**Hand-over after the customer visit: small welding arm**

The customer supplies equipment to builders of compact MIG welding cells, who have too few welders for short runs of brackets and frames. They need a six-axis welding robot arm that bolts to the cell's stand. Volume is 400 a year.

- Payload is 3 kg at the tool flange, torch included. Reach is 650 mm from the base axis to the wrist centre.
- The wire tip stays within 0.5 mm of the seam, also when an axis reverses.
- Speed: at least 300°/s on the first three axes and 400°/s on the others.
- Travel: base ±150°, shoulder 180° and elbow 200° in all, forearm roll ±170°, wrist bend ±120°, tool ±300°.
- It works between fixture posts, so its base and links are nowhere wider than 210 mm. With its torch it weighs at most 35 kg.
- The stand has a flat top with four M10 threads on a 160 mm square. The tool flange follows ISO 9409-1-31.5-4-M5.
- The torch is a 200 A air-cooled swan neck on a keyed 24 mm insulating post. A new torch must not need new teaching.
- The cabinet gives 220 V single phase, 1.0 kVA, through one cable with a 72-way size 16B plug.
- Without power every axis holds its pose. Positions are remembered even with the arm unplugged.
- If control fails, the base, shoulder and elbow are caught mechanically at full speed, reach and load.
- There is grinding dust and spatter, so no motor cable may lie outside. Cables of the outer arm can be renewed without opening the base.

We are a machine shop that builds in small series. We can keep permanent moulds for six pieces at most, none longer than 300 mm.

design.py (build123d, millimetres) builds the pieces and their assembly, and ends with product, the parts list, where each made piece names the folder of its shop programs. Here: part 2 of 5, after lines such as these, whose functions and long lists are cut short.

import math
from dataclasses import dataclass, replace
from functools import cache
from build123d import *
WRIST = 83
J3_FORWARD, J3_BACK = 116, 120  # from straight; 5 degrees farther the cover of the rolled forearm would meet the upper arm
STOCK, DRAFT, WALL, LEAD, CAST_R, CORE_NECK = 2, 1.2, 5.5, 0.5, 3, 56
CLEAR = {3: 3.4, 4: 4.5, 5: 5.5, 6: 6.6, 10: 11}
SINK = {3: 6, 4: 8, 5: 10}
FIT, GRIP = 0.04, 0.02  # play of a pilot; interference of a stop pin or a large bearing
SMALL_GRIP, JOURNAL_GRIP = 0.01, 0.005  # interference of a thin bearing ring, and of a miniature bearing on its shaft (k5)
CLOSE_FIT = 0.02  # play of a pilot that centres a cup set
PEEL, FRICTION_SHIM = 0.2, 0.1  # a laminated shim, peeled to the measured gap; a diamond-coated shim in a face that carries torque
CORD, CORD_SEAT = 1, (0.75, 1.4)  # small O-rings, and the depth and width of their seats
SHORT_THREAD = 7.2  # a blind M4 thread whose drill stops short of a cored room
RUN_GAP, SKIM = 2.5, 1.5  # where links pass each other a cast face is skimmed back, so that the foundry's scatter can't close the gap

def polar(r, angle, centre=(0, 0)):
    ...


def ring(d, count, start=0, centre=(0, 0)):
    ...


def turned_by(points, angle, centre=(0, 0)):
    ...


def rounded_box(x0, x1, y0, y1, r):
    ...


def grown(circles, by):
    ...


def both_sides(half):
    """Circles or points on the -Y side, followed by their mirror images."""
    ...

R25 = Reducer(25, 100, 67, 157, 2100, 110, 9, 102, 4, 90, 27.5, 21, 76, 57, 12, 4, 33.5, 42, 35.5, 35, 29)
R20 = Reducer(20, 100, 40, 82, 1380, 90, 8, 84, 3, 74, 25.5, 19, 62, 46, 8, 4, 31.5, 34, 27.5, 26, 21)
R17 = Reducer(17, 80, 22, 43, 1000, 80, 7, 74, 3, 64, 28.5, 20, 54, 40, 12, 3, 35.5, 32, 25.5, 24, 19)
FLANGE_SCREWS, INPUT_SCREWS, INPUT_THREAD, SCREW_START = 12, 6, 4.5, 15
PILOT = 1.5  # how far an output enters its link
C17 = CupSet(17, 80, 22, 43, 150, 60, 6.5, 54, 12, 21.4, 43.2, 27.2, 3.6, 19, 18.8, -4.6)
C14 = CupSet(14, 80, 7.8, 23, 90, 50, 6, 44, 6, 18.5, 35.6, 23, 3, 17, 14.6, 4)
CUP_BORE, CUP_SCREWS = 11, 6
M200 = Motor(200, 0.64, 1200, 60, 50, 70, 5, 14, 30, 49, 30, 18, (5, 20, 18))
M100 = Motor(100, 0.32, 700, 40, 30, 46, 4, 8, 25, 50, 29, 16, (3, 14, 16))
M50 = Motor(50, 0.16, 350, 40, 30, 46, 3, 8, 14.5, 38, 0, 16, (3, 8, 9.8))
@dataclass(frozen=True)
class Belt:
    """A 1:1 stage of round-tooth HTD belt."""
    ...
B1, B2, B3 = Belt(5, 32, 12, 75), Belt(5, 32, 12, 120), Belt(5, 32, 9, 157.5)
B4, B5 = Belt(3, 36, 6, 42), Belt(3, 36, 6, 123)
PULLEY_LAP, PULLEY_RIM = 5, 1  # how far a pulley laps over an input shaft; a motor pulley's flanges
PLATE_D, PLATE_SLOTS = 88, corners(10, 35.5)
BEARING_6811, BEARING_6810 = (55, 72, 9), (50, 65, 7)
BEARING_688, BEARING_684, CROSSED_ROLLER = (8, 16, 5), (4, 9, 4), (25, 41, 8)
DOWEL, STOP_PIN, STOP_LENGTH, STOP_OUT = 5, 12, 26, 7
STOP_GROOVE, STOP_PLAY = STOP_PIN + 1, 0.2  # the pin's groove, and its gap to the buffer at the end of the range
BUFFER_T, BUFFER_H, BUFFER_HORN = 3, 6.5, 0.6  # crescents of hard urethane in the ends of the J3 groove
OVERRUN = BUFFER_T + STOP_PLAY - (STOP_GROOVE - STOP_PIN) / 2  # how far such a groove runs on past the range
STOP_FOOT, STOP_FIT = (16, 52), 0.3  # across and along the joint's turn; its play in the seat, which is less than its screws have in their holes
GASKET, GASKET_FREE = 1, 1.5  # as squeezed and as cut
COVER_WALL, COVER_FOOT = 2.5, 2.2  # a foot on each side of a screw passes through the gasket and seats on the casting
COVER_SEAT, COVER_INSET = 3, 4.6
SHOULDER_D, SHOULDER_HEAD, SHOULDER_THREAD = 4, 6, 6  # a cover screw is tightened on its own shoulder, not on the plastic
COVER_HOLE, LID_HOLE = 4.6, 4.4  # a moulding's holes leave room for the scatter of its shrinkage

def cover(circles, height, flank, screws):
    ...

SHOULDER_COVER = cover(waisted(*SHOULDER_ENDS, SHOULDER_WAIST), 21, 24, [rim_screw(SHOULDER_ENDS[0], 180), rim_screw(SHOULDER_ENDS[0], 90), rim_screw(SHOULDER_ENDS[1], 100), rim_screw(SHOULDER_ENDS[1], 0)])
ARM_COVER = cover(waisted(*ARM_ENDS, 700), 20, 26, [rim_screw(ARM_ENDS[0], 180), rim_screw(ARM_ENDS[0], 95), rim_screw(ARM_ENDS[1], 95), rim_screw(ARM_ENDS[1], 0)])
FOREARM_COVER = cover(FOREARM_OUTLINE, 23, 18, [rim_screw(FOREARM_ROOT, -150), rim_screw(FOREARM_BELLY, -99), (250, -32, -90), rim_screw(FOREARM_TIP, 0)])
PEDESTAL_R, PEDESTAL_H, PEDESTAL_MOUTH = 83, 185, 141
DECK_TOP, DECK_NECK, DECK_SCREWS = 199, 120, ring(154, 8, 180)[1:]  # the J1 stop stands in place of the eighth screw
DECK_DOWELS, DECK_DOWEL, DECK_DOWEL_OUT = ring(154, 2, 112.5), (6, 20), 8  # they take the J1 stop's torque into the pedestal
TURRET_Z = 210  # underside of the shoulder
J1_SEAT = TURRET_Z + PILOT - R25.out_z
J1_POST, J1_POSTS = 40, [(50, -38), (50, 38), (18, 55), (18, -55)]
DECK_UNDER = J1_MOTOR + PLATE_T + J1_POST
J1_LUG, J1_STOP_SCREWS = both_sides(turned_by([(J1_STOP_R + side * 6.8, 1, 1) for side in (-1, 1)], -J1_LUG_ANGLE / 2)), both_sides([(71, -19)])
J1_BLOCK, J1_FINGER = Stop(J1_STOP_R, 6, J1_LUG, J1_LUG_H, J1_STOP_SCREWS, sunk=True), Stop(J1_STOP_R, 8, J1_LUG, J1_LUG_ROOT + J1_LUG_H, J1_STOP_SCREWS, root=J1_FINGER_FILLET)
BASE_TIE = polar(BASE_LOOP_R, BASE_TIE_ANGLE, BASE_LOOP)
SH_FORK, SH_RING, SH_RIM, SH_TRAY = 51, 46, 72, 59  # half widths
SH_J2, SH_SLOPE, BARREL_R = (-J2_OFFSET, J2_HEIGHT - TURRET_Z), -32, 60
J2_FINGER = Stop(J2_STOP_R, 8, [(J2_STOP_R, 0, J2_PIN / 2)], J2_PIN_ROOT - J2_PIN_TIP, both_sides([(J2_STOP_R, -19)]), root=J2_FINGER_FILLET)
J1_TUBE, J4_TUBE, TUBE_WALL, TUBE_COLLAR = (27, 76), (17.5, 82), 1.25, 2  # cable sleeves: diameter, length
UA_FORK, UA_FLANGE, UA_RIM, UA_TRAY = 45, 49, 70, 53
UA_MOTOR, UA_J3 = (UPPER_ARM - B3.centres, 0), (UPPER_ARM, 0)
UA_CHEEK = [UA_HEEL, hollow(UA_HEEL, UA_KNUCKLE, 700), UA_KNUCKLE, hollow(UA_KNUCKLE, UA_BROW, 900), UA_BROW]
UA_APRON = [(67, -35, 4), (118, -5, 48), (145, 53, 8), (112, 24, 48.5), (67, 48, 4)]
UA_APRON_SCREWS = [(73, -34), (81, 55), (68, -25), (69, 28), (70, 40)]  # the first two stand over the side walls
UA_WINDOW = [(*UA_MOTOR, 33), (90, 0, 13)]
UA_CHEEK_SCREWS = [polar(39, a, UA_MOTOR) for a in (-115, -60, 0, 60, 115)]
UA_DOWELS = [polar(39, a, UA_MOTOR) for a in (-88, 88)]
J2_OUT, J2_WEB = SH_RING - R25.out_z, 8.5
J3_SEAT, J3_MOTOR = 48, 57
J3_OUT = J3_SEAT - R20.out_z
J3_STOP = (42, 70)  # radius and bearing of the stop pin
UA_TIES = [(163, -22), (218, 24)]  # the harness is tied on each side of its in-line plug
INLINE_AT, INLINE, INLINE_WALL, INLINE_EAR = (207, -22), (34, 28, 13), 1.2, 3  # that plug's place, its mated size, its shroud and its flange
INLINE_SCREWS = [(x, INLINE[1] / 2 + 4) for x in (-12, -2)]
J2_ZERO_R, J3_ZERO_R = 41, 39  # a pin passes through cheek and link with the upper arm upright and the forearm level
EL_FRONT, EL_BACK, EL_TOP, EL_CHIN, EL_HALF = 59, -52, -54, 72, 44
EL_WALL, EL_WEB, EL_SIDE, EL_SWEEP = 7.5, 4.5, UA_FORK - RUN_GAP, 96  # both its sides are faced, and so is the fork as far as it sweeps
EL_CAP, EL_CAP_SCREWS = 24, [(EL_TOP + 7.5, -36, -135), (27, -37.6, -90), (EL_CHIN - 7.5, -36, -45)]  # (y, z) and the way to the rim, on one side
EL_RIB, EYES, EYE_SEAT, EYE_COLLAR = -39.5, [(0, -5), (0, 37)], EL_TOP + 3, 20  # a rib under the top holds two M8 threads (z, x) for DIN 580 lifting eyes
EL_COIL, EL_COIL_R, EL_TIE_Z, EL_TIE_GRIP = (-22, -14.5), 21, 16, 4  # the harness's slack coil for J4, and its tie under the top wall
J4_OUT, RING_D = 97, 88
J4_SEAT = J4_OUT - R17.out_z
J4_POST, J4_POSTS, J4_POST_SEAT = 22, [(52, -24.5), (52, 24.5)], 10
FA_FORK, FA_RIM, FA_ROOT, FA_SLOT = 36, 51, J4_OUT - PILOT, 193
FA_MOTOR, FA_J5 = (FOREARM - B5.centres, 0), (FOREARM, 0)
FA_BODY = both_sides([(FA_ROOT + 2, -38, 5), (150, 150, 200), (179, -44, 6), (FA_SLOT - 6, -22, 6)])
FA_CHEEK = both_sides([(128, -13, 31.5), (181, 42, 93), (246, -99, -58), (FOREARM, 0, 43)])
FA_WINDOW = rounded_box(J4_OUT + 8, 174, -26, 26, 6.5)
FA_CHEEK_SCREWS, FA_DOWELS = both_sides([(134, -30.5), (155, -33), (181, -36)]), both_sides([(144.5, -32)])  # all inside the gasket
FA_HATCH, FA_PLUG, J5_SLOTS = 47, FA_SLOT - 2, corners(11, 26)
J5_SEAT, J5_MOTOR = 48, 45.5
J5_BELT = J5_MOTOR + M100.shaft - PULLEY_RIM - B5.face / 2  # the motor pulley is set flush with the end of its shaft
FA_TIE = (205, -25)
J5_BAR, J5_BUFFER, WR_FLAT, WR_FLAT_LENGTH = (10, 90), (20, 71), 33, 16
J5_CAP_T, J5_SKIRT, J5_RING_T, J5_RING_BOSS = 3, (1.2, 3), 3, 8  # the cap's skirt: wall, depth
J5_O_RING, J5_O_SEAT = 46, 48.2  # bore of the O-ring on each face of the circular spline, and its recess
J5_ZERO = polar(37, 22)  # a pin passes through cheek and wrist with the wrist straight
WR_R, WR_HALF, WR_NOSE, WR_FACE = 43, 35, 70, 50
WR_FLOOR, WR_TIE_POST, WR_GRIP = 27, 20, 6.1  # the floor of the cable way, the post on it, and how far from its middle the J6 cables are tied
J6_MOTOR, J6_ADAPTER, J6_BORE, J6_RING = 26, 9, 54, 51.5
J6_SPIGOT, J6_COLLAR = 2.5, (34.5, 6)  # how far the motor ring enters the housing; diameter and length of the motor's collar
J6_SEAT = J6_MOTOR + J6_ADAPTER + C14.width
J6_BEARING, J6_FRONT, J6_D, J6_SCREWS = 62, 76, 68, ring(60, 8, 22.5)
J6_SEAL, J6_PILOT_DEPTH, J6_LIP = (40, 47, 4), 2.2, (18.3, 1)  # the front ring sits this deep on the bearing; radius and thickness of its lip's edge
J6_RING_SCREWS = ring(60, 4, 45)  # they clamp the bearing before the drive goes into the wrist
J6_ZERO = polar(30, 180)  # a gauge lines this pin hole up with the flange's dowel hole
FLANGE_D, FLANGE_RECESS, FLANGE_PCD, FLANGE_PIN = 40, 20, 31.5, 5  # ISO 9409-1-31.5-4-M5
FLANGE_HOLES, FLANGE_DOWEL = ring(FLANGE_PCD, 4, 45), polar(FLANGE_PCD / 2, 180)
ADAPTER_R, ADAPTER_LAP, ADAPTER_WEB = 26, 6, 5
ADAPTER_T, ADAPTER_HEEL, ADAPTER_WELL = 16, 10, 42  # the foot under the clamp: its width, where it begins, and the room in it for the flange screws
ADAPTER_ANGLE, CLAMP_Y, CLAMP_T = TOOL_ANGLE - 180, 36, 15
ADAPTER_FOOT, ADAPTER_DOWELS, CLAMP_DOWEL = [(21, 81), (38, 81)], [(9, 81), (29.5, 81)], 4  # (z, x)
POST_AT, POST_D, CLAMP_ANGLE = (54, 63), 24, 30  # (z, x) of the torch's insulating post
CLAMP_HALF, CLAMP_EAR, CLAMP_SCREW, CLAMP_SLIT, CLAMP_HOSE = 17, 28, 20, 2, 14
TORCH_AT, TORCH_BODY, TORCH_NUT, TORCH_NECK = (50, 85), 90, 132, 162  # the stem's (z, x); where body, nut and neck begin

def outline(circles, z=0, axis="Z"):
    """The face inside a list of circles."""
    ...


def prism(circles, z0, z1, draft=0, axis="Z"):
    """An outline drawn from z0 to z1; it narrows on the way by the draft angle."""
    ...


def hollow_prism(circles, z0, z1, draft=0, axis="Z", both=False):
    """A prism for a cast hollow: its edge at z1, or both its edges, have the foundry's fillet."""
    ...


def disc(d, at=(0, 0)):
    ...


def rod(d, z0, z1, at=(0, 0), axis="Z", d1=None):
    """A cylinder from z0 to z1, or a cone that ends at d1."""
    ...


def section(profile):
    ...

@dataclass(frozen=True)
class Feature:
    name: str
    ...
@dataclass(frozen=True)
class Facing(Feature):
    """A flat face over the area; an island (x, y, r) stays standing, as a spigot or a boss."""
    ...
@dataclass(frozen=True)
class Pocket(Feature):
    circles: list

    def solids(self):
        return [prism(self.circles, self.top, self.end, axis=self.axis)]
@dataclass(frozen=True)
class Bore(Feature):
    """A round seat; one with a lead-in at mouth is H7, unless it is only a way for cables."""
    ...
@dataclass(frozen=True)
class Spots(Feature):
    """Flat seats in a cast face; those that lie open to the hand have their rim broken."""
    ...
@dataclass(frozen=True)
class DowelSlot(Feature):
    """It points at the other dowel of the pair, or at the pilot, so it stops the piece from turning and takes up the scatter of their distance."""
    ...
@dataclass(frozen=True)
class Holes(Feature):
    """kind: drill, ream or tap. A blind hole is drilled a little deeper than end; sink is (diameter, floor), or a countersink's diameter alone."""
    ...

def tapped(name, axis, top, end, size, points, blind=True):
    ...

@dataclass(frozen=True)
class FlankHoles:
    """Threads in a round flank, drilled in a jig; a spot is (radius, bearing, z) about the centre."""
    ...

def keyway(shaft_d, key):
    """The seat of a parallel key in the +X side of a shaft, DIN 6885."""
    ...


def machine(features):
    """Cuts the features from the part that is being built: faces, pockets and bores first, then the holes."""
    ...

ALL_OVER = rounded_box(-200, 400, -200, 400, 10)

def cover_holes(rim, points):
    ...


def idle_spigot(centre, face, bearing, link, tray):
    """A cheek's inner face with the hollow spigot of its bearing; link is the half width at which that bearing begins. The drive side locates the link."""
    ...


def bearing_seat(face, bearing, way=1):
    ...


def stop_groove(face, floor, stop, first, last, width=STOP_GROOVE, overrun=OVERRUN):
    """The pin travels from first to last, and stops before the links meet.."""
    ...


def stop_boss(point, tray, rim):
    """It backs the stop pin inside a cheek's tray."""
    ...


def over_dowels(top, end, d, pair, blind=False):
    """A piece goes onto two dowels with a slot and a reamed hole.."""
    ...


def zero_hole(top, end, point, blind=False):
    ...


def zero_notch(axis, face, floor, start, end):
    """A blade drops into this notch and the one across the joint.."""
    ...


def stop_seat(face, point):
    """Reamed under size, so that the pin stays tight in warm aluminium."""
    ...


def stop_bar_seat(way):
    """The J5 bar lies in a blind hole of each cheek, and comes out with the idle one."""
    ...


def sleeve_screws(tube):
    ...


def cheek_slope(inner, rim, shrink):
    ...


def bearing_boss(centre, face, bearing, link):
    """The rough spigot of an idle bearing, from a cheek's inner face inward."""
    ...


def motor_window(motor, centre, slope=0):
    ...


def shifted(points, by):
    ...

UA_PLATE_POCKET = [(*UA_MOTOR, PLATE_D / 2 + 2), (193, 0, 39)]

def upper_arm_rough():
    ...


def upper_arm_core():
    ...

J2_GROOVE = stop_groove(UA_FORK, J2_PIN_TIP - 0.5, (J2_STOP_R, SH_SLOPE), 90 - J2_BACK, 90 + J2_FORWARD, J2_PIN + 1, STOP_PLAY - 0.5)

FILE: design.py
UPPER_ARM_CUTS = [
    Facing("cheek face", "Z", UA_FORK + STOCK + 1, UA_FORK, ALL_OVER),
    bearing_seat(UA_FORK, BEARING_6811),
    Bore("way to the output screws", "Z", UA_FORK - BEARING_6811[2], J2_WEB - J2_OUT, BEARING_6811[1] - 5),
    J2_GROOVE,
    zero_hole(UA_FORK, UA_FORK - 6, polar(J2_ZERO_R, 0), True),
    Pocket("cable window", "Z", UA_FORK, UA_FORK - 12, UA_WINDOW),
    tapped("blind apron screws", "Z", UA_FORK, UA_FORK - SHORT_THREAD, 4, UA_APRON_SCREWS[:2]),
    tapped("cheek screws", "Z", UA_FORK, UA_FORK - 12, 4, UA_CHEEK_SCREWS + UA_APRON_SCREWS[2:], False),
    Holes("cheek dowels", "Z", UA_FORK, UA_FORK - 7, DOWEL, UA_DOWELS, "ream", True),
    Facing("fork face", "Z", 1 - UA_FORK, -UA_FORK - SKIM, disc(2 * EL_SWEEP, UA_J3)),
    Bore("J3 reducer seat", "Z", -UA_FORK - SKIM, -J3_SEAT, R20.flange_d + 2, UA_J3),
    Bore("J3 reducer bore", "Z", -J3_SEAT, -UA_RIM - STOCK - 0.5, R20.body_d, UA_J3, -J3_SEAT),
    tapped("J3 reducer screws", "Z", -J3_SEAT, -J3_SEAT - 9.5, R20.flange_m, ring(R20.flange_pcd, FLANGE_SCREWS, SCREW_START, UA_J3)),
    Facing("cover face", "Z", -UA_RIM - STOCK - 1, -UA_RIM, ALL_OVER),
    Pocket("motor plate seat", "Z", -UA_RIM, -J3_MOTOR, UA_PLATE_POCKET),
    Pocket("motor window", "Z", -J3_MOTOR, 1 - UA_FORK, motor_window(M200, UA_MOTOR)),
    tapped("motor plate screws", "Z", -J3_MOTOR, 9 - J3_MOTOR, 4, shifted(PLATE_SLOTS, UA_MOTOR), False),
    cover_holes(-UA_RIM, ARM_COVER.points),
    Facing("end of the skirt", "Z", -UA_FORK - 1, RUN_GAP - SH_RING, disc(2 * BARREL_R + 5)),
    Bore("skirt over the J2 reducer", "Z", RUN_GAP - SH_RING, R25.flange_t + 5 - SH_RING, R25.flange_d + 2),
    Bore("room for the J2 reducer", "Z", R25.flange_t + 5 - SH_RING, -J2_OUT - PILOT, R25.body_d + 2),
    Bore("output pilot", "Z", -J2_OUT - PILOT, -J2_OUT, R25.out_d + FIT, mouth=-J2_OUT - PILOT),
    Bore("room for the input shaft", "Z", -J2_OUT, J2_WEB - J2_OUT + 2, R25.shaft_d + 3),
    Holes("output screws", "Z", -J2_OUT, J2_WEB - J2_OUT + 2, CLEAR[R25.out_m], ring(R25.out_pcd, R25.out_count)),
]
J2_DRAIN = FlankHoles(4, 16.5, [(BARREL_R + 0.6, 168.5, -29)])  # drains the room round the J2 reducer


def make_upper_arm():
    with BuildPart() as arm:
        add(upper_arm_rough())
        add(upper_arm_core(), mode=Mode.SUBTRACT)
        machine([*UPPER_ARM_CUTS, J2_DRAIN])
    return arm.part


@cache
def upper_arm_cheek_casting():
    inner = UA_FORK - STOCK
    with BuildPart() as rough:
        add(prism(UA_CHEEK, inner, UA_RIM + STOCK, cheek_slope(inner, UA_RIM, 1)))
        add(prism(UA_APRON, inner, UA_FLANGE, 3))
        add(bearing_boss(UA_J3, inner, BEARING_6810, EL_SIDE))
        add(hollow_prism(grown(ARM_COVER.circles, -7.5), UA_RIM + STOCK, UA_TRAY, 3), mode=Mode.SUBTRACT)
        add(stop_boss(polar(*J3_STOP, UA_J3), UA_TRAY, UA_RIM))
    return rough.part


UPPER_ARM_CHEEK_CUTS = [
    *idle_spigot(UA_J3, UA_FORK, BEARING_6810, EL_SIDE, UA_TRAY),
    *over_dowels(UA_FORK, UA_TRAY + 1, DOWEL, UA_DOWELS),
    stop_seat(UA_FORK, polar(*J3_STOP, UA_J3)),
    zero_hole(UA_FORK, UA_TRAY + 1, polar(J3_ZERO_R, 0, UA_J3)),
    Facing("cover face", "Z", UA_RIM + STOCK + 1, UA_RIM, ALL_OVER),
    Pocket("cable window", "Z", UA_RIM, UA_FORK - 0.5, UA_WINDOW),
    Holes("cheek screws", "Z", UA_TRAY + CAST_R + 1, UA_FORK, CLEAR[4], UA_CHEEK_SCREWS, sink=(SINK[4], UA_TRAY - 2)),
    Holes("apron screws", "Z", UA_FLANGE, UA_FORK, CLEAR[4], UA_APRON_SCREWS, sink=(9,)),
    tapped("tie mounts and in-line plug", "Z", UA_TRAY, UA_FORK, 3, UA_TIES + shifted(INLINE_SCREWS, INLINE_AT), False),
    cover_holes(UA_RIM, ARM_COVER.points),
]


def make_upper_arm_cheek():
    with BuildPart() as cheek:
        add(upper_arm_cheek_casting())
        machine(UPPER_ARM_CHEEK_CUTS)
    return cheek.part


# ---------------------------------------------------------------- elbow
EL_SECTION = rounded_box(EL_TOP, EL_CHIN, -EL_HALF, EL_HALF, 8)
EL_CEILING = EL_TOP + 7.5
EL_ROOM, EL_TIE = rounded_box(EL_CEILING, EL_CHIN - 7.5, -33.5, 33.5, 11), (EL_TIE_Z, EL_COIL[0])
EL_COVER = cover(grown(EL_SECTION, -2.2), EL_CAP, 0, EL_CAP_SCREWS)


@cache
def elbow_rough():
    return prism(EL_SECTION, EL_FRONT + STOCK, EL_BACK - STOCK, 1, "X")


@cache
def elbow_core():
    with BuildPart() as core:
        add(hollow_prism(EL_ROOM, EL_BACK - STOCK, EL_FRONT - EL_WALL, axis="X"))
        add(rod(R20.flange_d + 12, -EL_HALF, -30), mode=Mode.SUBTRACT)
        add(rod(R20.body_d + 12, -EL_HALF, EL_WEB + 3 - J3_OUT), mode=Mode.SUBTRACT)
        add(prism(rounded_box(EL_TOP, EL_RIB, -9, 9, CAST_R), EL_BACK - STOCK, EL_FRONT, axis="X"), mode=Mode.SUBTRACT)
        add([rod(J4_POST_SEAT - 0.5, EL_FRONT - EL_WALL, EL_FRONT - EL_WALL - STOCK, post, "X", J4_POST_SEAT - 1) for post in J4_POSTS], mode=Mode.SUBTRACT)  # pads, faced off for the motor posts
        add(rod(R17.body_d - 2 * STOCK, EL_FRONT - 12, EL_FRONT + STOCK, axis="X"))
    return core.part


J3_GROOVE = stop_groove(EL_SIDE, UA_FORK - STOP_OUT - 0.5, J3_STOP, -J3_BACK, J3_FORWARD)
ELBOW_CUTS = [
    Facing("ring face", "X", EL_FRONT + STOCK + 1, EL_FRONT, ALL_OVER),
    Bore("J4 reducer bore", "X", EL_FRONT, J4_SEAT - R17.depth - 1.5, R17.body_d, mouth=EL_FRONT),
    tapped("J4 reducer screws", "X", EL_FRONT, EL_FRONT - 6.5, R17.flange_m, ring(R17.flange_pcd, FLANGE_SCREWS, SCREW_START)),
    Holes("motor post screws", "X", EL_FRONT, EL_FRONT - EL_WALL, CLEAR[4], J4_POSTS, sink=(9,)),
    Facing("cap face", "X", EL_BACK - STOCK - 1, EL_BACK, ALL_OVER),
    tapped("cap screws", "X", EL_BACK, EL_BACK + 7.5, 3, EL_COVER.points),
    Spots("motor posts", "X", EL_FRONT - EL_WALL - STOCK - 1, EL_FRONT - EL_WALL, J4_POST_SEAT, J4_POSTS),
    Facing("idle face", "Z", EL_HALF + 1, EL_SIDE, ALL_OVER),
    bearing_seat(EL_SIDE, BEARING_6810),
    Bore("way to the output screws", "Z", EL_SIDE - BEARING_6810[2], EL_WEB - J3_OUT, 58),
    J3_GROOVE,
    zero_hole(EL_SIDE, EL_SIDE - 5, polar(J3_ZERO_R, 270), True),
    Facing("drive face", "Z", -EL_HALF - 1, -EL_SIDE, ALL_OVER),
    Bore("room for the J3 flange", "Z", -EL_SIDE, R20.flange_t + 4 - J3_SEAT, R20.flange_d + 2),
    Bore("room for the J3 reducer", "Z", R20.flange_t + 4 - J3_SEAT, -J3_OUT - PILOT, R20.body_d + 2),
    Bore("output pilot", "Z", -J3_OUT - PILOT, -J3_OUT, R20.out_d + FIT, mouth=-J3_OUT - PILOT),
    Bore("room for the input shaft", "Z", -J3_OUT, EL_WEB + 3.5 - J3_OUT, R20.shaft_d + 3),
    Holes("output screws", "Z", -J3_OUT, EL_WEB + 3.5 - J3_OUT, CLEAR[R20.out_m], ring(R20.out_pcd, R20.out_count, 22.5)),
    Spots("lifting eyes", "Y", EL_TOP - 1, EYE_SEAT, EYE_COLLAR, EYES, open=True),
    tapped("lifting eyes", "Y", EYE_SEAT, EL_RIB + 1, 8, EYES, False),
    Holes("tie mount screw", "Y", EL_TOP, EL_CEILING + 1, CLEAR[3], [EL_TIE], sink=(7, EL_CEILING - EL_TIE_GRIP)),
]


def make_elbow():
    with BuildPart() as elbow:
        add(elbow_rough())
        add(elbow_core(), mode=Mode.SUBTRACT)
        machine(ELBOW_CUTS)
    return elbow.part


# ---------------------------------------------------------------- forearm
@cache
def forearm_rough():
    with BuildPart() as rough:
        add(prism(FA_BODY, -FA_FORK, FA_FORK + STOCK, 1))
        add(prism(FA_CHEEK, -FA_FORK, -FA_RIM - STOCK, cheek_slope(FA_FORK, FA_RIM, 2)))
        add(bearing_boss(FA_J5, -FA_FORK, BEARING_6810, WR_HALF))
    return rough.part


@cache
def forearm_core():
    with BuildPart() as core:
        add(hollow_prism(both_sides([(J4_OUT + 17, -29, 7.5), (140, -23, 20), (173, -36, 6), (FA_SLOT - 14, -20, 6)]), -FA_FORK - 1, FA_FORK - 9, both=True))
        add(prism(grown(FA_WINDOW, -STOCK), FA_FORK - 13, FA_FORK + STOCK))
        add(prism(disc(M100.square - 2 * STOCK, FA_MOTOR), -FA_RIM - STOCK, 2 - FA_FORK))
    return core.part


FOREARM_CUTS = [
    Facing("cheek face", "Z", FA_FORK + STOCK + 1, FA_FORK, ALL_OVER),
    Pocket("cable window", "Z", FA_FORK, FA_FORK - 10, FA_WINDOW),
    Pocket("seat of the output screws", "Z", FA_FORK, -25, rounded_box(J4_OUT + 8, J4_OUT + 25, -31, 31, 8.4)),
    tapped("cheek screws", "Z", FA_FORK, FA_FORK - 8, 4, FA_CHEEK_SCREWS),
    Holes("cheek dowels", "Z", FA_FORK, FA_FORK - 10, DOWEL, FA_DOWELS, "ream"),
    stop_bar_seat(-1),
    Facing("bearing shoulder", "Z", BEARING_6810[2] + STOCK + 1 - WR_HALF, -FA_FORK, disc(BEARING_6810[0] + 12, FA_J5), (*FA_J5, BEARING_6810[0] / 2 + 2)),
    Facing("bearing spigot", "Z", BEARING_6810[2] + STOCK + 1 - WR_HALF, -WR_HALF, disc(BEARING_6810[0] + 6, FA_J5), (*FA_J5, (BEARING_6810[0] + SMALL_GRIP) / 2), BEARING_6810[2] - WR_HALF),
    Facing("fork face", "Z", 1 - FA_FORK, -FA_FORK - SKIM, disc(2 * WR_FACE + 2, FA_J5), (*FA_J5, BEARING_6810[0] / 2 + 6)),
    Bore("room for the flexspline", "Z", BEARING_6810[2] - WR_HALF, -FA_RIM - STOCK - 0.5, 45, FA_J5),
    Facing("cover face", "Z", -FA_RIM - STOCK - 1, -FA_RIM, ALL_OVER),
    Bore("spline pilot", "Z", -FA_RIM, -J5_SEAT, C17.od, FA_J5, -FA_RIM),
    Bore("O-ring recess", "Z", -J5_SEAT, CORD_SEAT[0] - J5_SEAT, J5_O_SEAT, FA_J5),
    tapped("spline screws", "Z", -J5_SEAT, 7.5 - J5_SEAT, 3, ring(C17.pcd, C17.count, SCREW_START, FA_J5)),
    Pocket("motor plate seat", "Z", -FA_RIM, -J5_MOTOR, shifted(rounded_box(-26, 26, -34, 34, 8), FA_MOTOR)),
    Pocket("motor window", "Z", -J5_MOTOR, -FA_FORK, motor_window(M100, FA_MOTOR)),
    tapped("motor plate screws", "Z", -J5_MOTOR, -FA_FORK, 4, shifted(J5_SLOTS, FA_MOTOR), False),
    cover_holes(-FA_RIM, FOREARM_COVER.points),
    Facing("root face", "X", FA_ROOT - 4, FA_ROOT, ALL_OVER),
    zero_notch("X", FA_ROOT, FA_ROOT + 2, (4 - RING_D / 2, 0), (-RING_D / 2 - 3, 0)),
    Bore("output pilot", "X", FA_ROOT, J4_OUT, R17.out_d + FIT, mouth=FA_ROOT),
    Bore("room for the input shaft", "X", J4_OUT, J4_OUT + 1.5, R17.shaft_d + 8),
    Bore("sleeve seat", "X", J4_OUT + 1.5, J4_OUT + 10, J4_TUBE[0], mouth=J4_OUT + 1.5),
    tapped("sleeve screws", "X", J4_OUT + 1.5, J4_OUT + 10, 3, sleeve_screws(J4_TUBE), False),
    Holes("output screws", "X", J4_OUT, J4_OUT + 10, CLEAR[R17.out_m], ring(R17.out_pcd, R17.out_count)),
    Holes("hatch", "X", FA_SLOT + 0.5, FA_SLOT - 12, FA_HATCH, [(0, 0)], sink=(FA_HATCH + 3, FA_PLUG)),
]


def make_forearm():
    with BuildPart() as forearm:
        add(forearm_rough())
        add(forearm_core(), mode=Mode.SUBTRACT)
        machine(FOREARM_CUTS)
    return forearm.part


@cache
def forearm_cheek_casting():
    inner = FA_FORK - STOCK
    with BuildPart() as rough:
        add(prism(FA_CHEEK, inner, FA_RIM + STOCK, cheek_slope(inner, FA_RIM, 2)))
        add(bearing_boss(FA_J5, inner, BEARING_6810, WR_HALF))
    return rough.part


FOREARM_CHEEK_CUTS = [
    *idle_spigot(FA_J5, FA_FORK, BEARING_6810, WR_HALF, FA_RIM),
    *over_dowels(FA_FORK, FA_FORK + 7, DOWEL, FA_DOWELS, True),
    stop_bar_seat(1),
    zero_hole(FA_FORK, FA_RIM + STOCK, *shifted([J5_ZERO], FA_J5)),
    Facing("cover face", "Z", FA_RIM + STOCK + 1, FA_RIM, ALL_OVER),
    Pocket("cable window", "Z", FA_RIM, FA_FORK - 0.5, rounded_box(J4_OUT + 12, 174, -24, 24, 12)),
    Holes("cheek screws", "Z", FA_RIM, FA_FORK, CLEAR[4], FA_CHEEK_SCREWS, sink=(SINK[4], FA_FORK + 6)),
    tapped("tie mount", "Z", FA_RIM, FA_RIM - 6, 3, [FA_TIE]),
    cover_holes(FA_RIM, FOREARM_COVER.points),
]
FA_EDGE, HOSE_POST = 43, 10  # the cheek's edge has threads for the guides of the torch hose: two with posts at its root, a plugged one at its tip
FOREARM_HOSE_POSTS = FlankHoles(4, 6.5, [(FA_CHEEK[0][2] - 0.5, angle, FA_EDGE) for angle in (-130, -148)], FA_CHEEK[0])
FOREARM_TIP_PLUG = FlankHoles(4, 5.2, [(41.8, 10, FA_EDGE)], FA_J5)


def make_forearm_cheek():
    with BuildPart() as cheek:
        add(forearm_cheek_casting())
        machine([*FOREARM_CHEEK_CUTS, FOREARM_HOSE_POSTS, FOREARM_TIP_PLUG])
    return cheek.part


# ---------------------------------------------------------------- wrist
WR_ROOM, J5_FLOOR = rounded_box(-23, 23, -21, 21, 5), J5_SEAT - C17.cup - FRICTION_SHIM


@cache
def wrist_rough():
    with BuildPart() as rough:
        for side in (1, -1):
            add(prism(disc(2 * WR_R + 1), 0, side * (WR_HALF + STOCK), 1))
        revolve(Face(Wire.make_polygon([(0, 0), (WR_FACE + STOCK + 1, 0), (WR_FACE + STOCK, WR_NOSE / 2 - 0.3), (0, WR_NOSE / 2 - 0.3)])), Axis.X)
    return rough.part


@cache
def wrist_core():
    return hollow_prism(WR_ROOM, WR_FACE + STOCK + 1, J6_MOTOR - M50.length - 2, axis="X")

WRIST_CUTS = [
    Facing("idle face", "Z", WR_HALF + STOCK + 1, WR_HALF, ALL_OVER),
    bearing_seat(WR_HALF, BEARING_6810),
    Bore("cable way", "Z", WR_HALF - BEARING_6810[2], WR_FLOOR, BEARING_6810[1] - 4),
    Pocket("way to the plugs", "Z", WR_FLOOR, 20, rounded_box(-26, -5, -16, 16, 6.5)),
    tapped("tie post", "Z", WR_FLOOR, 20, 4, [(0, 0)], False),
    zero_hole(WR_HALF, WR_HALF - 5, J5_ZERO, True),
    Facing("drive face", "Z", -WR_HALF - STOCK - 1, -WR_HALF, ALL_OVER),
    bearing_seat(WR_HALF, BEARING_6810, -1),
    Bore("flexspline seat", "Z", BEARING_6810[2] - WR_HALF, -J5_FLOOR, BEARING_6810[1] - 4),
    Holes("flexspline pilot", "Z", -J5_FLOOR, -20, CUP_BORE, [(0, 0)], "ream"),
    tapped("flexspline screws", "Z", -J5_FLOOR, -20, 3, ring(C17.boss_pcd, CUP_SCREWS), False),
    Facing("front face", "X", WR_FACE + STOCK + 2, WR_FACE, ALL_OVER),
    *(Pocket("stop flat", "X", WR_FACE, WR_FACE - WR_FLAT_LENGTH, turned_by(rounded_box(WR_FLAT, WR_FLAT + 22, -25, 25, 10.5), angle)) for angle in (0, 180)),
    Bore("J6 bore", "X", WR_FACE, J6_MOTOR + J6_ADAPTER - J6_SPIGOT - 0.3, J6_BORE, mouth=WR_FACE),
    Bore("room for the motor ring", "X", J6_MOTOR + J6_ADAPTER, J6_MOTOR - 1, J6_RING),
    tapped("J6 screws", "X", WR_FACE, WR_FACE - 9, 3, J6_SCREWS),
]
WRIST_PLUG = FlankHoles(5, 6.5, [(WR_R, 93, 21)])  # plugged thread for a hose guide


def make_wrist():
    with BuildPart() as wrist:
        add(wrist_rough())
        add(wrist_core(), mode=Mode.SUBTRACT)
        machine([*WRIST_CUTS, WRIST_PLUG])
    return wrist.part


# ================================================================ moulded covers and buffers
def dome(circles, height, flank, wall=0, axis="Z"):
    """A crowned body over an outline; with a wall, the room under it."""
    rise, inset = height - wall, flank - wall
    steps = [(wall + inset * (1 - math.cos(math.radians(a))) + 0.03 * rise * math.sin(math.radians(a)), rise * math.sin(math.radians(a))) for a in range(0, 91, 15)]
    return Solid.make_loft([outline(grown(circles, -by), z, axis).outer_wire() for by, z in steps])


def notch(screw, r):
    return [(*screw[:2], r), (*polar(12, screw[2], screw), r + 1)]


@cache
def cover_skin(cover):
    with BuildPart() as skin:
        add(dome(cover.circles, cover.height, cover.flank))
        add([prism(notch(screw, 3.3), COVER_SEAT, cover.height, -1.5) for screw in cover.screws], mode=Mode.SUBTRACT)
    return skin.part


@cache
def cover_room(cover):
    with BuildPart() as room:
        add(dome(cover.circles, cover.height, cover.flank, COVER_WALL))
        add([prism(notch(screw, 4.7), 0, cover.height, -1.5) for screw in cover.screws], mode=Mode.SUBTRACT)
    return room.part


def feet(screw):
    return turned_by([(0, 3.5), (0, -3.5)], screw[2], screw)


def cover_feet(cover):
    return [rod(COVER_FOOT, -GASKET, 0, point) for screw in cover.screws for point in feet(screw)]


def make_cover(cover):
    with BuildPart() as shell:
        add(cover_skin(cover))
        add(cover_room(cover), mode=Mode.SUBTRACT)
        add(cover_feet(cover))
        with Locations(*cover.points):
            Hole(COVER_HOLE / 2, 2 * COVER_SEAT)
    return shell.part


def make_shoulder_cover():
    return make_cover(SHOULDER_COVER)


def make_upper_arm_cover():
    return make_cover(ARM_COVER)


def make_forearm_cover():
    return make_cover(FOREARM_COVER)


def make_gasket(cover):
    """Drawn as cut; the cover squeezes it by a third."""
    with BuildPart() as gasket:
        with BuildSketch():
            add(outline(cover.circles))
            add(outline(grown(cover.circles, -6)), mode=Mode.SUBTRACT)
            for screw in cover.screws:
                slot = [(*point, SHOULDER_D / 2 + 0.1) for point in feet(screw)]
                add(outline(grown(slot, 2.2)))
                add(outline(slot), mode=Mode.SUBTRACT)
            add(outline(cover.circles), mode=Mode.INTERSECT)
        extrude(amount=GASKET_FREE)
    return gasket.part


def make_shoulder_gasket():
    return make_gasket(SHOULDER_COVER)


def make_upper_arm_gasket():
    return make_gasket(ARM_COVER)


def make_forearm_gasket():
    return make_gasket(FOREARM_COVER)


def make_elbow_gasket():
    return make_gasket(EL_COVER)


# The elbow cap closes the elbow's back and bulges over the J4 motor
EL_CAP_BULGE = [(58, -19, 10), (58, 19, 10), (-25, 6, 18), (-25, -6, 18)]
EL_CAP_ROOT, EL_CAP_MOUTH = COVER_WALL / 2, COVER_WALL  # radii where the bulge meets the flange, outside and inside; the inner one leaves the gasket a land of 1.9


def elbow_cap_bulge(wall):
    with BuildPart() as bulge:
        add(prism(grown(EL_CAP_BULGE, -wall), 0, EL_CAP - wall, 3))
        with BuildSketch(Plane.XZ):
            Polygon((-50, 6 - wall), (12, EL_CAP - wall), (12, EL_CAP + 1), (-50, EL_CAP + 1), align=None)
        extrude(amount=EL_HALF, both=True, mode=Mode.SUBTRACT)
        fillet([e for e in bulge.edges() if min(v.Z for v in e.vertices()) > 1], 5 - wall)
    return bulge.part


@cache
def elbow_cap_skin():
    with BuildPart() as skin:
        add(prism(EL_COVER.circles, 0, COVER_SEAT, 1))
        add(elbow_cap_bulge(0))
        flange = skin.faces().filter_by(Plane.XY).sort_by(Axis.Z)[1]
        fillet(flange.inner_wires()[0].edges(), EL_CAP_ROOT)
    return skin.part


@cache
def elbow_cap_room():
    """The room under the bulge, flared at its mouth."""
    with BuildPart() as room:
        add(prism(EL_COVER.circles, -GASKET, 0))
        add(elbow_cap_bulge(COVER_WALL))
        slab = room.faces().filter_by(Plane.XY).sort_by(Axis.Z)[1]
        fillet(slab.inner_wires()[0].edges(), EL_CAP_MOUTH)
        split(bisect_by=Plane.XY)
    return room.part


def make_elbow_cap():
    with BuildPart() as cap:
        add(elbow_cap_skin())
        add(elbow_cap_room(), mode=Mode.SUBTRACT)
        add(cover_feet(EL_COVER))
        with Locations(*EL_COVER.points):
            Hole(COVER_HOLE / 2, 2 * COVER_SEAT)
    return cap.part


def make_stop_buffer():
    """A crescent that fills the round end of a stop groove."""
    back, seat = (STOP_GROOVE - FIT) / 2, STOP_PIN / 2 + STOP_PLAY
    inner, outer = back - BUFFER_HORN, seat + BUFFER_HORN
    rise = math.degrees(math.asin((outer ** 2 - inner ** 2 - OVERRUN ** 2) / (2 * inner * OVERRUN)))
    with BuildPart() as buffer:
        add(prism([(*polar(inner, rise), BUFFER_HORN), (0, 0, back), (*polar(inner, 180 - rise), BUFFER_HORN), (0, -OVERRUN, -seat)], 0, BUFFER_H, 1))
    return buffer.part


# ================================================================ turned pieces: half sections (r, z), then what is milled and drilled
def turned(profile, features=()):
    with BuildPart() as piece:
        revolve(section(profile), Axis.Z)
        machine(features)
    return piece.part


# J1 deck: closes the pedestal and carries the J1 reducer. It is drawn at its height above the foot's underside.
DECK_GROOVE, O_RING_GROOVE = 180, (1.6, 2.7)  # level, depth and width
DECK_PILOT = (PEDESTAL_MOUTH - 0.16) / 2
DECK = [(R25.body_d / 2, DECK_UNDER, LEAD), (DECK_PILOT, DECK_UNDER, 1), (DECK_PILOT, DECK_GROOVE), (DECK_PILOT - O_RING_GROOVE[0], DECK_GROOVE),
        (DECK_PILOT - O_RING_GROOVE[0], DECK_GROOVE + O_RING_GROOVE[1]), (DECK_PILOT, DECK_GROOVE + O_RING_GROOVE[1]),
        (DECK_PILOT, PEDESTAL_H), (PEDESTAL_R, PEDESTAL_H, 0.8), (PEDESTAL_R, DECK_TOP, 2.5), (DECK_NECK / 2, DECK_TOP), (DECK_NECK / 2, TURRET_Z - 1.5, 1),
        (R25.flange_d / 2 + 1, TURRET_Z - 1.5, LEAD), (R25.flange_d / 2 + 1, J1_SEAT), (R25.body_d / 2, J1_SEAT, LEAD)]
DECK_CUTS = [
    Holes("deck screws", "Z", DECK_TOP, PEDESTAL_H, CLEAR[5], DECK_SCREWS, sink=(9.5, DECK_TOP - 5.5)),
    tapped("reducer screws", "Z", J1_SEAT, DECK_UNDER, R25.flange_m, ring(R25.flange_pcd, FLANGE_SCREWS, SCREW_START), False),
    Pocket("seat of the J1 stop", "Z", DECK_TOP, DECK_TOP - J1_BLOCK.foot_t, turned_by(J1_BLOCK.foot(), 180)),
    tapped("J1 stop screws", "Z", PEDESTAL_H, DECK_TOP - J1_BLOCK.foot_t, 5, turned_by(J1_STOP_SCREWS, 180), False),
    *over_dowels(PEDESTAL_H, PEDESTAL_H + DECK_DOWEL_OUT + 0.5, DECK_DOWEL[0], DECK_DOWELS, True),
    zero_notch("Z", TURRET_Z - 1.5, TURRET_Z - 3.5, (0, DECK_NECK / 2 - 7), (0, DECK_NECK / 2 + 3)),
    tapped("motor posts", "Z", DECK_UNDER, DECK_UNDER + 8, 4, J1_POSTS),
    tapped("tie post", "Z", DECK_UNDER, DECK_UNDER + 7.5, 3, [BASE_TIE]),
]


def make_deck():
    return turned(DECK, DECK_CUTS)


# J4 ring: the dark band between elbow and forearm, which carries the J4 reducer.
J4_RING = [(R17.body_d / 2, EL_FRONT, LEAD), (RING_D / 2, EL_FRONT, 1), (RING_D / 2, FA_ROOT - 1, 1), (R17.flange_d / 2 + 0.5, FA_ROOT - 1, LEAD),
           (R17.flange_d / 2 + 0.5, J4_SEAT), (R17.body_d / 2, J4_SEAT, LEAD)]
J4_RING_CUTS = [Holes("reducer screws", "Z", EL_FRONT, J4_SEAT, CLEAR[3], ring(R17.flange_pcd, FLANGE_SCREWS, SCREW_START)),
                zero_notch("Z", FA_ROOT - 1, FA_ROOT - 3, (7 - RING_D / 2, 0), (-RING_D / 2 - 3, 0))]


def make_j4_ring():
    return turned(J4_RING, J4_RING_CUTS)


@dataclass(frozen=True)
class Teeth(Feature):
    belt: Belt

    def solids(self):
        return [prism(turned_by(self.belt.groove, 360 * k / self.belt.teeth), self.top, self.end) for k in range(self.belt.teeth)]


# Reducer pulleys: z = 0 lies on the input shaft's end, or 1 below it at J4, and the recess above it centres them.
def pulley_profile(unit, belt):
    low, heads, seat = PULLEY_LAP - belt.face, unit.in_pcd / 2 + 3.1, (unit.in_d + FIT) / 2
    return [(unit.bore / 2, low + 3), (heads, low + 3), (heads, low), (belt.tip_r, low), (belt.tip_r, PULLEY_LAP), (seat, PULLEY_LAP, 0.3), (seat, 0), (unit.bore / 2, 0)]


def pulley_cuts(unit, belt):
    low = PULLEY_LAP - belt.face
    return [Teeth("teeth", "Z", PULLEY_LAP, low, belt), Holes("screws", "Z", low + 3, 0, CLEAR[3], ring(unit.in_pcd, INPUT_SCREWS))]


PULLEY_25, PULLEY_25_CUTS = pulley_profile(R25, B1), pulley_cuts(R25, B1)
PULLEY_20, PULLEY_20_CUTS = pulley_profile(R20, B3), pulley_cuts(R20, B3)
PULLEY_17 = [(R17.bore / 2, -B4.face, LEAD), (B4.tip_r, -B4.face), (B4.tip_r, 0), (19, 0), (19, PULLEY_LAP, LEAD), ((R17.in_d + FIT) / 2, PULLEY_LAP, 0.3), ((R17.in_d + FIT) / 2, 1), (R17.bore / 2, 1)]
PULLEY_17_CUTS = [Teeth("teeth", "Z", -B4.face, 0, B4), Holes("screws", "Z", -B4.face, 1, CLEAR[3], ring(R17.in_pcd, INPUT_SCREWS))]


@cache
def make_pulley_25():
    return turned(PULLEY_25, PULLEY_25_CUTS)


def make_pulley_20():
    return turned(PULLEY_20, PULLEY_20_CUTS)


def make_pulley_17():
    return turned(PULLEY_17, PULLEY_17_CUTS)


def sleeve_profile(d, length):
    """A liner, screwed to the driven link, that keeps the harness off the spinning bore of a reducer."""
    r = d / 2
    return [(r - TUBE_WALL, -length, 0.3), (r - 0.05, -length, 0.3), (r - 0.05, 0), (r + 7.5, 0), (r + 7.5, TUBE_COLLAR, LEAD), (r - TUBE_WALL, TUBE_COLLAR, 1)]


J1_SLEEVE, J4_SLEEVE = sleeve_profile(*J1_TUBE), sleeve_profile(*J4_TUBE)
J1_SLEEVE_HOLES, J4_SLEEVE_HOLES = (Holes("screws", "Z", TUBE_COLLAR, 0, CLEAR[3], sleeve_screws(tube)) for tube in (J1_TUBE, J4_TUBE))


def make_j1_sleeve():
    return turned(J1_SLEEVE, [J1_SLEEVE_HOLES])


def make_j4_sleeve():
    return turned(J4_SLEEVE, [J4_SLEEVE_HOLES])


# The guard is pressed onto the J4 sleeve's end (z = 0), and keeps the harness from the pulley, its screws and its belt.
GUARD_R, GUARD_SEAT, GUARD_MOUTH = 18, J4_TUBE[0] / 2 - 0.1, J4_TUBE[0] / 2 - TUBE_WALL
J4_GUARD = [(GUARD_MOUTH, -2, 1.2), (GUARD_R, -2, 1.2), (GUARD_R, 5, 0.3), (GUARD_SEAT, 5, 0.3), (GUARD_SEAT, 0), (GUARD_MOUTH, 0)]


def make_j4_guard():
    return turned(J4_GUARD)


# J5 input: z is the half width on the drive side. The inner bearing takes the shaft's thrust inward, the outer one outward;
# a shim under the inner one is peeled to leave END_FLOAT. The forearm centres the circular spline, and that centres the cap by its skirt.
# Sealed bearings, two O-rings and the blind clamp ring shut the grease in.
J5_BOSS, J5_CAP = J5_SEAT - C17.cup + C17.boss_t, J5_SEAT + C17.width
J5_SPACER, J5_WAVE_TOP, END_FLOAT, J5_SHIM = (8.1, 10, 1), J5_CAP - 0.3, 0.05, (7.5, 8.9, 0.4)
J5_INNER, J5_OUTER = J5_BOSS + J5_RING_BOSS - BEARING_684[2], J5_WAVE_TOP + J5_SPACER[2]
J5_KEY, J5_CLIP, CLIP_GROOVE, CLIP_T = (3, 8, J5_SEAT + 1), J5_SEAT + C17.hub, (7.6, 0.9), 0.8  # DIN 471 circlip under the wave generator
J5_PLUG, J5_PLUG_TOP = polar(20.5, 90), J5_CAP + J5_CAP_T + 1


def j5_shaft_profile(stock=0):
    """stock is left on the three seats for grinding."""
    tip, hub, neck = (d / 2 + stock for d in (BEARING_684[0] + JOURNAL_GRIP, M100.shaft_d - CLOSE_FIT, BEARING_688[0] + JOURNAL_GRIP))
    floor, under = CLIP_GROOVE[0] / 2, J5_CLIP - CLIP_GROOVE[1]
    return [(0, J5_INNER), (tip, J5_INNER, 0.3 + stock), (tip, J5_INNER + 4), (2.7, J5_INNER + 4), (2.7, J5_INNER + 5), (hub, J5_INNER + 5, LEAD + stock),
            (hub, under), (floor, under), (floor, J5_CLIP), (hub, J5_CLIP), (hub, J5_WAVE_TOP), (neck, J5_OUTER), (neck, J5_OUTER + 5), (5.25, J5_OUTER + 5),
            (5.25, J5_BELT - B5.face / 2), (B5.tip_r, J5_BELT - B5.face / 2), (B5.tip_r, J5_BELT + B5.face / 2), (0, J5_BELT + B5.face / 2)]


J5_SHAFT = j5_shaft_profile()
J5_SHAFT_CUTS = [Teeth("teeth", "Z", J5_BELT + B5.face / 2, J5_BELT - B5.face / 2, B5), keyway(M100.shaft_d, J5_KEY)]
J5_CAP_R, J5_CAP_SEAT, J5_CAP_TOP = C17.od / 2 + J5_SKIRT[0], (BEARING_688[1] - SMALL_GRIP) / 2, J5_OUTER + 5.8
J5_BEARING_CAP = [(J5_CAP_SEAT, J5_CAP + CORD_SEAT[0], 0.3), (J5_O_SEAT / 2, J5_CAP + CORD_SEAT[0]), (J5_O_SEAT / 2, J5_CAP), (C17.od / 2, J5_CAP), (C17.od / 2, J5_CAP - J5_SKIRT[1], 0.3),
                  (J5_CAP_R, J5_CAP - J5_SKIRT[1], 0.3), (J5_CAP_R, J5_CAP + J5_CAP_T, 0.3), (23.5, J5_CAP + J5_CAP_T), (23.5, J5_PLUG_TOP, 0.3), (12, J5_PLUG_TOP), (12, J5_CAP_TOP, LEAD),
                  (7, J5_CAP_TOP), (7, J5_OUTER + 5), (J5_CAP_SEAT, J5_OUTER + 5)]
J5_BEARING_CAP_CUTS = [Holes("screws", "Z", J5_CAP + J5_CAP_T, J5_CAP, CLEAR[3], ring(C17.pcd, C17.count, SCREW_START)),
                       tapped("grease plug", "Z", J5_PLUG_TOP, J5_CAP, 3, [J5_PLUG], False)]
J5_SHIM_SEAT = J5_INNER - END_FLOAT - J5_SHIM[2]
J5_CLAMP_RING = [(0, J5_BOSS - 8), ((CUP_BORE - CLOSE_FIT) / 2, J5_BOSS - 8, LEAD), ((CUP_BORE - CLOSE_FIT) / 2, J5_BOSS), (C17.boss_d / 2, J5_BOSS, LEAD), (C17.boss_d / 2, J5_BOSS + J5_RING_T, LEAD),
                 (6.25, J5_BOSS + J5_RING_T), (6.25, J5_INNER + 4, 0.3), (BEARING_684[1] / 2, J5_INNER + 4, 0.3), (BEARING_684[1] / 2, J5_SHIM_SEAT), (0, J5_SHIM_SEAT)]
J5_CLAMP_RING_CUTS = [Holes("screws", "Z", J5_BOSS, J5_BOSS + J5_RING_T, CLEAR[3], ring(C17.boss_pcd, CUP_SCREWS))]


def make_j5_shaft():
    return turned(J5_SHAFT, J5_SHAFT_CUTS)


def make_j5_bearing_cap():
    return turned(J5_BEARING_CAP, J5_BEARING_CAP_CUTS)


def make_j5_clamp_ring():
    return turned(J5_CLAMP_RING, J5_CLAMP_RING_CUTS)


# J6: z is the distance from J5. Only the black housing, its front ring and the flange show.
# One bore of the housing centres both the circular spline and the motor ring; the spline's faces are laid in flange sealant.
# The motor wears a collar that is wider than its wave generator, so that both go in through the ring together.
# Each ring of the bearing is clamped through a shim, which is peeled until it stands 0.02 proud. The bearing's outer ring centres the front ring and its seal.
J6_SPLINE, J6_BOSS, J6_SHOULDER = J6_MOTOR + J6_ADAPTER, J6_SEAT + C14.cup, J6_BEARING + CROSSED_ROLLER[2] + PEEL
J6_PILOT, J6_BACK, J6_JOINT, J6_SEAL_SEAT = (J6_BORE - FIT) / 2, J6_SPLINE - J6_SPIGOT, J6_SHOULDER - J6_PILOT_DEPTH, J6_FRONT - J6_SEAL[2]
J6_MOTOR_RING = [(J6_COLLAR[0] / 2, J6_MOTOR, LEAD), (J6_RING / 2 - 0.1, J6_MOTOR, 0.3), (J6_RING / 2 - 0.1, J6_BACK - 0.3), ((C14.od - CLOSE_FIT) / 2, J6_BACK - 0.3),
                 ((C14.od - CLOSE_FIT) / 2, J6_SPLINE, 0.3), (J6_COLLAR[0] / 2, J6_SPLINE)]
J6_MOTOR_RING_CUTS = [
    Holes("spline screws", "Z", J6_MOTOR, J6_SPLINE, CLEAR[3], ring(C14.pcd, C14.count), sink=(SINK[3], J6_MOTOR + 3.5)),
    tapped("motor screws", "Z", J6_MOTOR, J6_MOTOR + 6, M50.screw, turned_by(M50.holes, 90)),
]
COLLAR_R, COLLAR_GROOVE = (J6_COLLAR[0] - CLOSE_FIT) / 2, (J6_MOTOR + 3, J6_MOTOR + 3 + CORD_SEAT[1])
J6_MOTOR_COLLAR = [((M50.pilot - GRIP) / 2, J6_MOTOR, 0.3), (COLLAR_R, J6_MOTOR, 0.3), (COLLAR_R, COLLAR_GROOVE[0]), *((COLLAR_R - CORD_SEAT[0], z) for z in COLLAR_GROOVE), (COLLAR_R, COLLAR_GROOVE[1]),
                   (COLLAR_R, J6_MOTOR + J6_COLLAR[1], LEAD), ((M50.pilot - GRIP) / 2, J6_MOTOR + J6_COLLAR[1], 0.3)]
J6_HOUSING = [(C14.od / 2, J6_BACK, 0.3), (J6_PILOT, J6_BACK, LEAD), (J6_PILOT, WR_FACE), (J6_D / 2, WR_FACE, LEAD), (J6_D / 2, J6_JOINT, 0.3),
              (CROSSED_ROLLER[1] / 2, J6_JOINT, 0.3), (CROSSED_ROLLER[1] / 2, J6_BEARING), (19, J6_BEARING), (19, J6_SEAT), (C14.od / 2, J6_SEAT)]
J6_HOUSING_CUTS = [
    tapped("spline screws", "Z", J6_SEAT, J6_SEAT + 7, 3, ring(C14.pcd, C14.count)),
    Holes("wrist screws", "Z", J6_JOINT, WR_FACE, CLEAR[3], J6_SCREWS),
    tapped("ring screws", "Z", J6_JOINT, J6_JOINT - 8.5, 3, J6_RING_SCREWS),
]
J6_FRONT_RING = [(J6_LIP[0], J6_SHOULDER), (CROSSED_ROLLER[1] / 2, J6_SHOULDER, 0.2), (CROSSED_ROLLER[1] / 2, J6_JOINT, 0.3), (J6_D / 2, J6_JOINT, 0.3), (J6_D / 2, J6_FRONT, LEAD),
                 (J6_SEAL[1] / 2, J6_FRONT, 0.3), (J6_SEAL[1] / 2, J6_SEAL_SEAT), (CROSSED_ROLLER[1] / 2, J6_SEAL_SEAT), (J6_LIP[0], J6_SHOULDER + J6_LIP[1])]
J6_HEADS = J6_FRONT - 3.2
J6_FRONT_RING_CUTS = [Holes("screws", "Z", J6_FRONT, J6_JOINT, CLEAR[3], J6_SCREWS + J6_RING_SCREWS, sink=(SINK[3], J6_HEADS)), zero_hole(J6_FRONT, J6_JOINT, J6_ZERO)]
# One spacer lies between the flexspline and the bearing's inner ring, with a friction shim on each face; a second one, inside the cup, takes the screw heads.
J6_SPACER_BACK, FLANGE_BACK = J6_BOSS + FRICTION_SHIM, J6_BEARING + FRICTION_SHIM
J6_SPACER_T = J6_BEARING - J6_SPACER_BACK
J6_SPACER = [(CUP_BORE / 2 + 0.1, J6_SPACER_BACK), (14.5, J6_SPACER_BACK, LEAD), (14.5, J6_BEARING, 0.3), (CUP_BORE / 2 + 0.1, J6_BEARING)]
J6_SPACER_CUTS = [Holes("screws", "Z", J6_SPACER_BACK, J6_BEARING, CLEAR[3], ring(C14.boss_pcd, CUP_SCREWS))]
TOOL_FLANGE = [(0, J6_BOSS - 2.5), ((CUP_BORE - CLOSE_FIT) / 2, J6_BOSS - 2.5, LEAD), ((CUP_BORE - CLOSE_FIT) / 2, FLANGE_BACK), (CROSSED_ROLLER[0] / 2, FLANGE_BACK, LEAD), (CROSSED_ROLLER[0] / 2, J6_SHOULDER),
               (14.5, J6_SHOULDER), (14.5, J6_SHOULDER + 1.5), (J6_LIP[0], J6_SHOULDER + 1.5), (FLANGE_D / 2, J6_SHOULDER + 2.5),
               (FLANGE_D / 2, WRIST, LEAD), (FLANGE_RECESS / 2, WRIST, LEAD), (FLANGE_RECESS / 2, WRIST - 6), (0, WRIST - 6)]
TOOL_FLANGE_CUTS = [
    tapped("tool screws", "Z", WRIST, WRIST - 7, 5, FLANGE_HOLES),
    Holes("tool dowel", "Z", WRIST, WRIST - 6, FLANGE_PIN, [FLANGE_DOWEL], "ream", True),
    tapped("grease plug", "Z", WRIST - 6, WRIST - 12.5, 5, [(0, 0)]),
    Holes("grease way", "Z", WRIST - 6, J6_BOSS - 2.5, 3, [(0, 0)]),
    tapped("flexspline screws", "Z", FLANGE_BACK, J6_BEARING + 8, 3, ring(C14.boss_pcd, CUP_SCREWS)),
]


def make_j6_motor_ring():
    return turned(J6_MOTOR_RING, J6_MOTOR_RING_CUTS)


def make_j6_motor_collar():
    return turned(J6_MOTOR_COLLAR)


def make_j6_housing():
    return turned(J6_HOUSING, J6_HOUSING_CUTS)


def make_j6_front_ring():
    return turned(J6_FRONT_RING, J6_FRONT_RING_CUTS)


def make_j6_spacer():
    return turned(J6_SPACER, J6_SPACER_CUTS)


def make_tool_flange():
    return turned(TOOL_FLANGE, TOOL_FLANGE_CUTS)


# ================================================================ milled pieces
def stop_holes(stop):
    return Holes("screws", "Z", 0, -stop.foot_t, CLEAR[5], stop.screws, sink=(SINK[5], -stop.foot_t / 2) if stop.sunk else None)


def make_stop(stop):
    with BuildPart() as block:
        add(prism(grown(stop.foot(STOP_FIT), 2 * stop.root), -stop.foot_t, 0))
        add(prism(stop.lug, 0, stop.lug_h))
        if stop.root:
            fillet(block.faces().filter_by(Plane.XY).sort_by(Axis.Z)[1].inner_wires()[0].edges(), stop.root)
            add(prism(stop.foot(STOP_FIT), -stop.foot_t, stop.lug_h), mode=Mode.INTERSECT)
        machine([stop_holes(stop)])
    return block.part


def make_j1_stop_block():
    return make_stop(J1_BLOCK)


def make_j1_stop_finger():
    return make_stop(J1_FINGER)


def make_j2_stop_finger():
    return make_stop(J2_FINGER)


# The tool adapter has the J6 axis as its Z; its arm reaches along +Y, and the clamp lies on that arm's +X side. The torch's own post insulates it.
ADAPTER_BACK = WRIST - ADAPTER_LAP
ADAPTER_SEAT, ADAPTER_FACE = WRIST + ADAPTER_WEB, ADAPTER_BACK + ADAPTER_T
ADAPTER = [(0, 0, ADAPTER_R), (23.5, 27, 3.5), (23.5, 40.5, 3.5), (8, 38, 6)]
ADAPTER_CUTS = [
    Bore("flange pilot", "Z", ADAPTER_BACK, WRIST, FLANGE_D + FIT, mouth=ADAPTER_BACK),
    Holes("flange screws", "Z", WRIST, ADAPTER_SEAT, CLEAR[5], FLANGE_HOLES),
    DowelSlot("dowel slot", "Z", WRIST, ADAPTER_SEAT + 0.5, FLANGE_PIN, FLANGE_DOWEL, (0, 0)),  # the pilot centres the adapter, and the dowel only clocks it
    Pocket("front of the disc", "Z", ADAPTER_FACE, ADAPTER_SEAT, rounded_box(-40, ADAPTER_HEEL, -45, 60, 10.5)),
    Bore("room for the screw heads", "Z", ADAPTER_FACE, ADAPTER_SEAT, ADAPTER_WELL),
]
ADAPTER_TILT = Rot(0, ADAPTER_ANGLE, 0)
ADAPTER_TILTED_CUTS = [
    Facing("clamp face", "X", CLAMP_Y + 4, CLAMP_Y, ALL_OVER),
    tapped("clamp screws", "X", CLAMP_Y, CLAMP_Y - 11.3, 5, ADAPTER_FOOT),
    Holes("clamp dowels", "X", CLAMP_Y, CLAMP_Y - 6, CLAMP_DOWEL, ADAPTER_DOWELS, "ream", True),
]


def make_tool_adapter():
    with BuildPart() as adapter:
        add(prism(ADAPTER, ADAPTER_BACK, ADAPTER_FACE))
        machine(ADAPTER_CUTS)
        for feature in ADAPTER_TILTED_CUTS:
            add([ADAPTER_TILT.inverse() * tool for tool in feature.solids()], mode=Mode.SUBTRACT)
    return adapter.part


# The torch clamp has its origin on the torch's post, in its top face; X runs along its slit and Z points up.
CLAMP = [(-33, -CLAMP_HALF + 6, 6), (CLAMP_EAR - 3, -CLAMP_HALF + 3, 3), (CLAMP_EAR - 3, 5, 3), (20.5, 14, -6), (0, 0, CLAMP_HALF), (-14, 25, -10), (-38, 30, 7.5)]
CLAMP_FOOT, CLAMP_DOWELS, (CLAMP_STEM,) = (turned_by([(POST_AT[1] - x, POST_AT[0] - z) for z, x in points], CLAMP_ANGLE) for points in (ADAPTER_FOOT, ADAPTER_DOWELS, [TORCH_AT]))
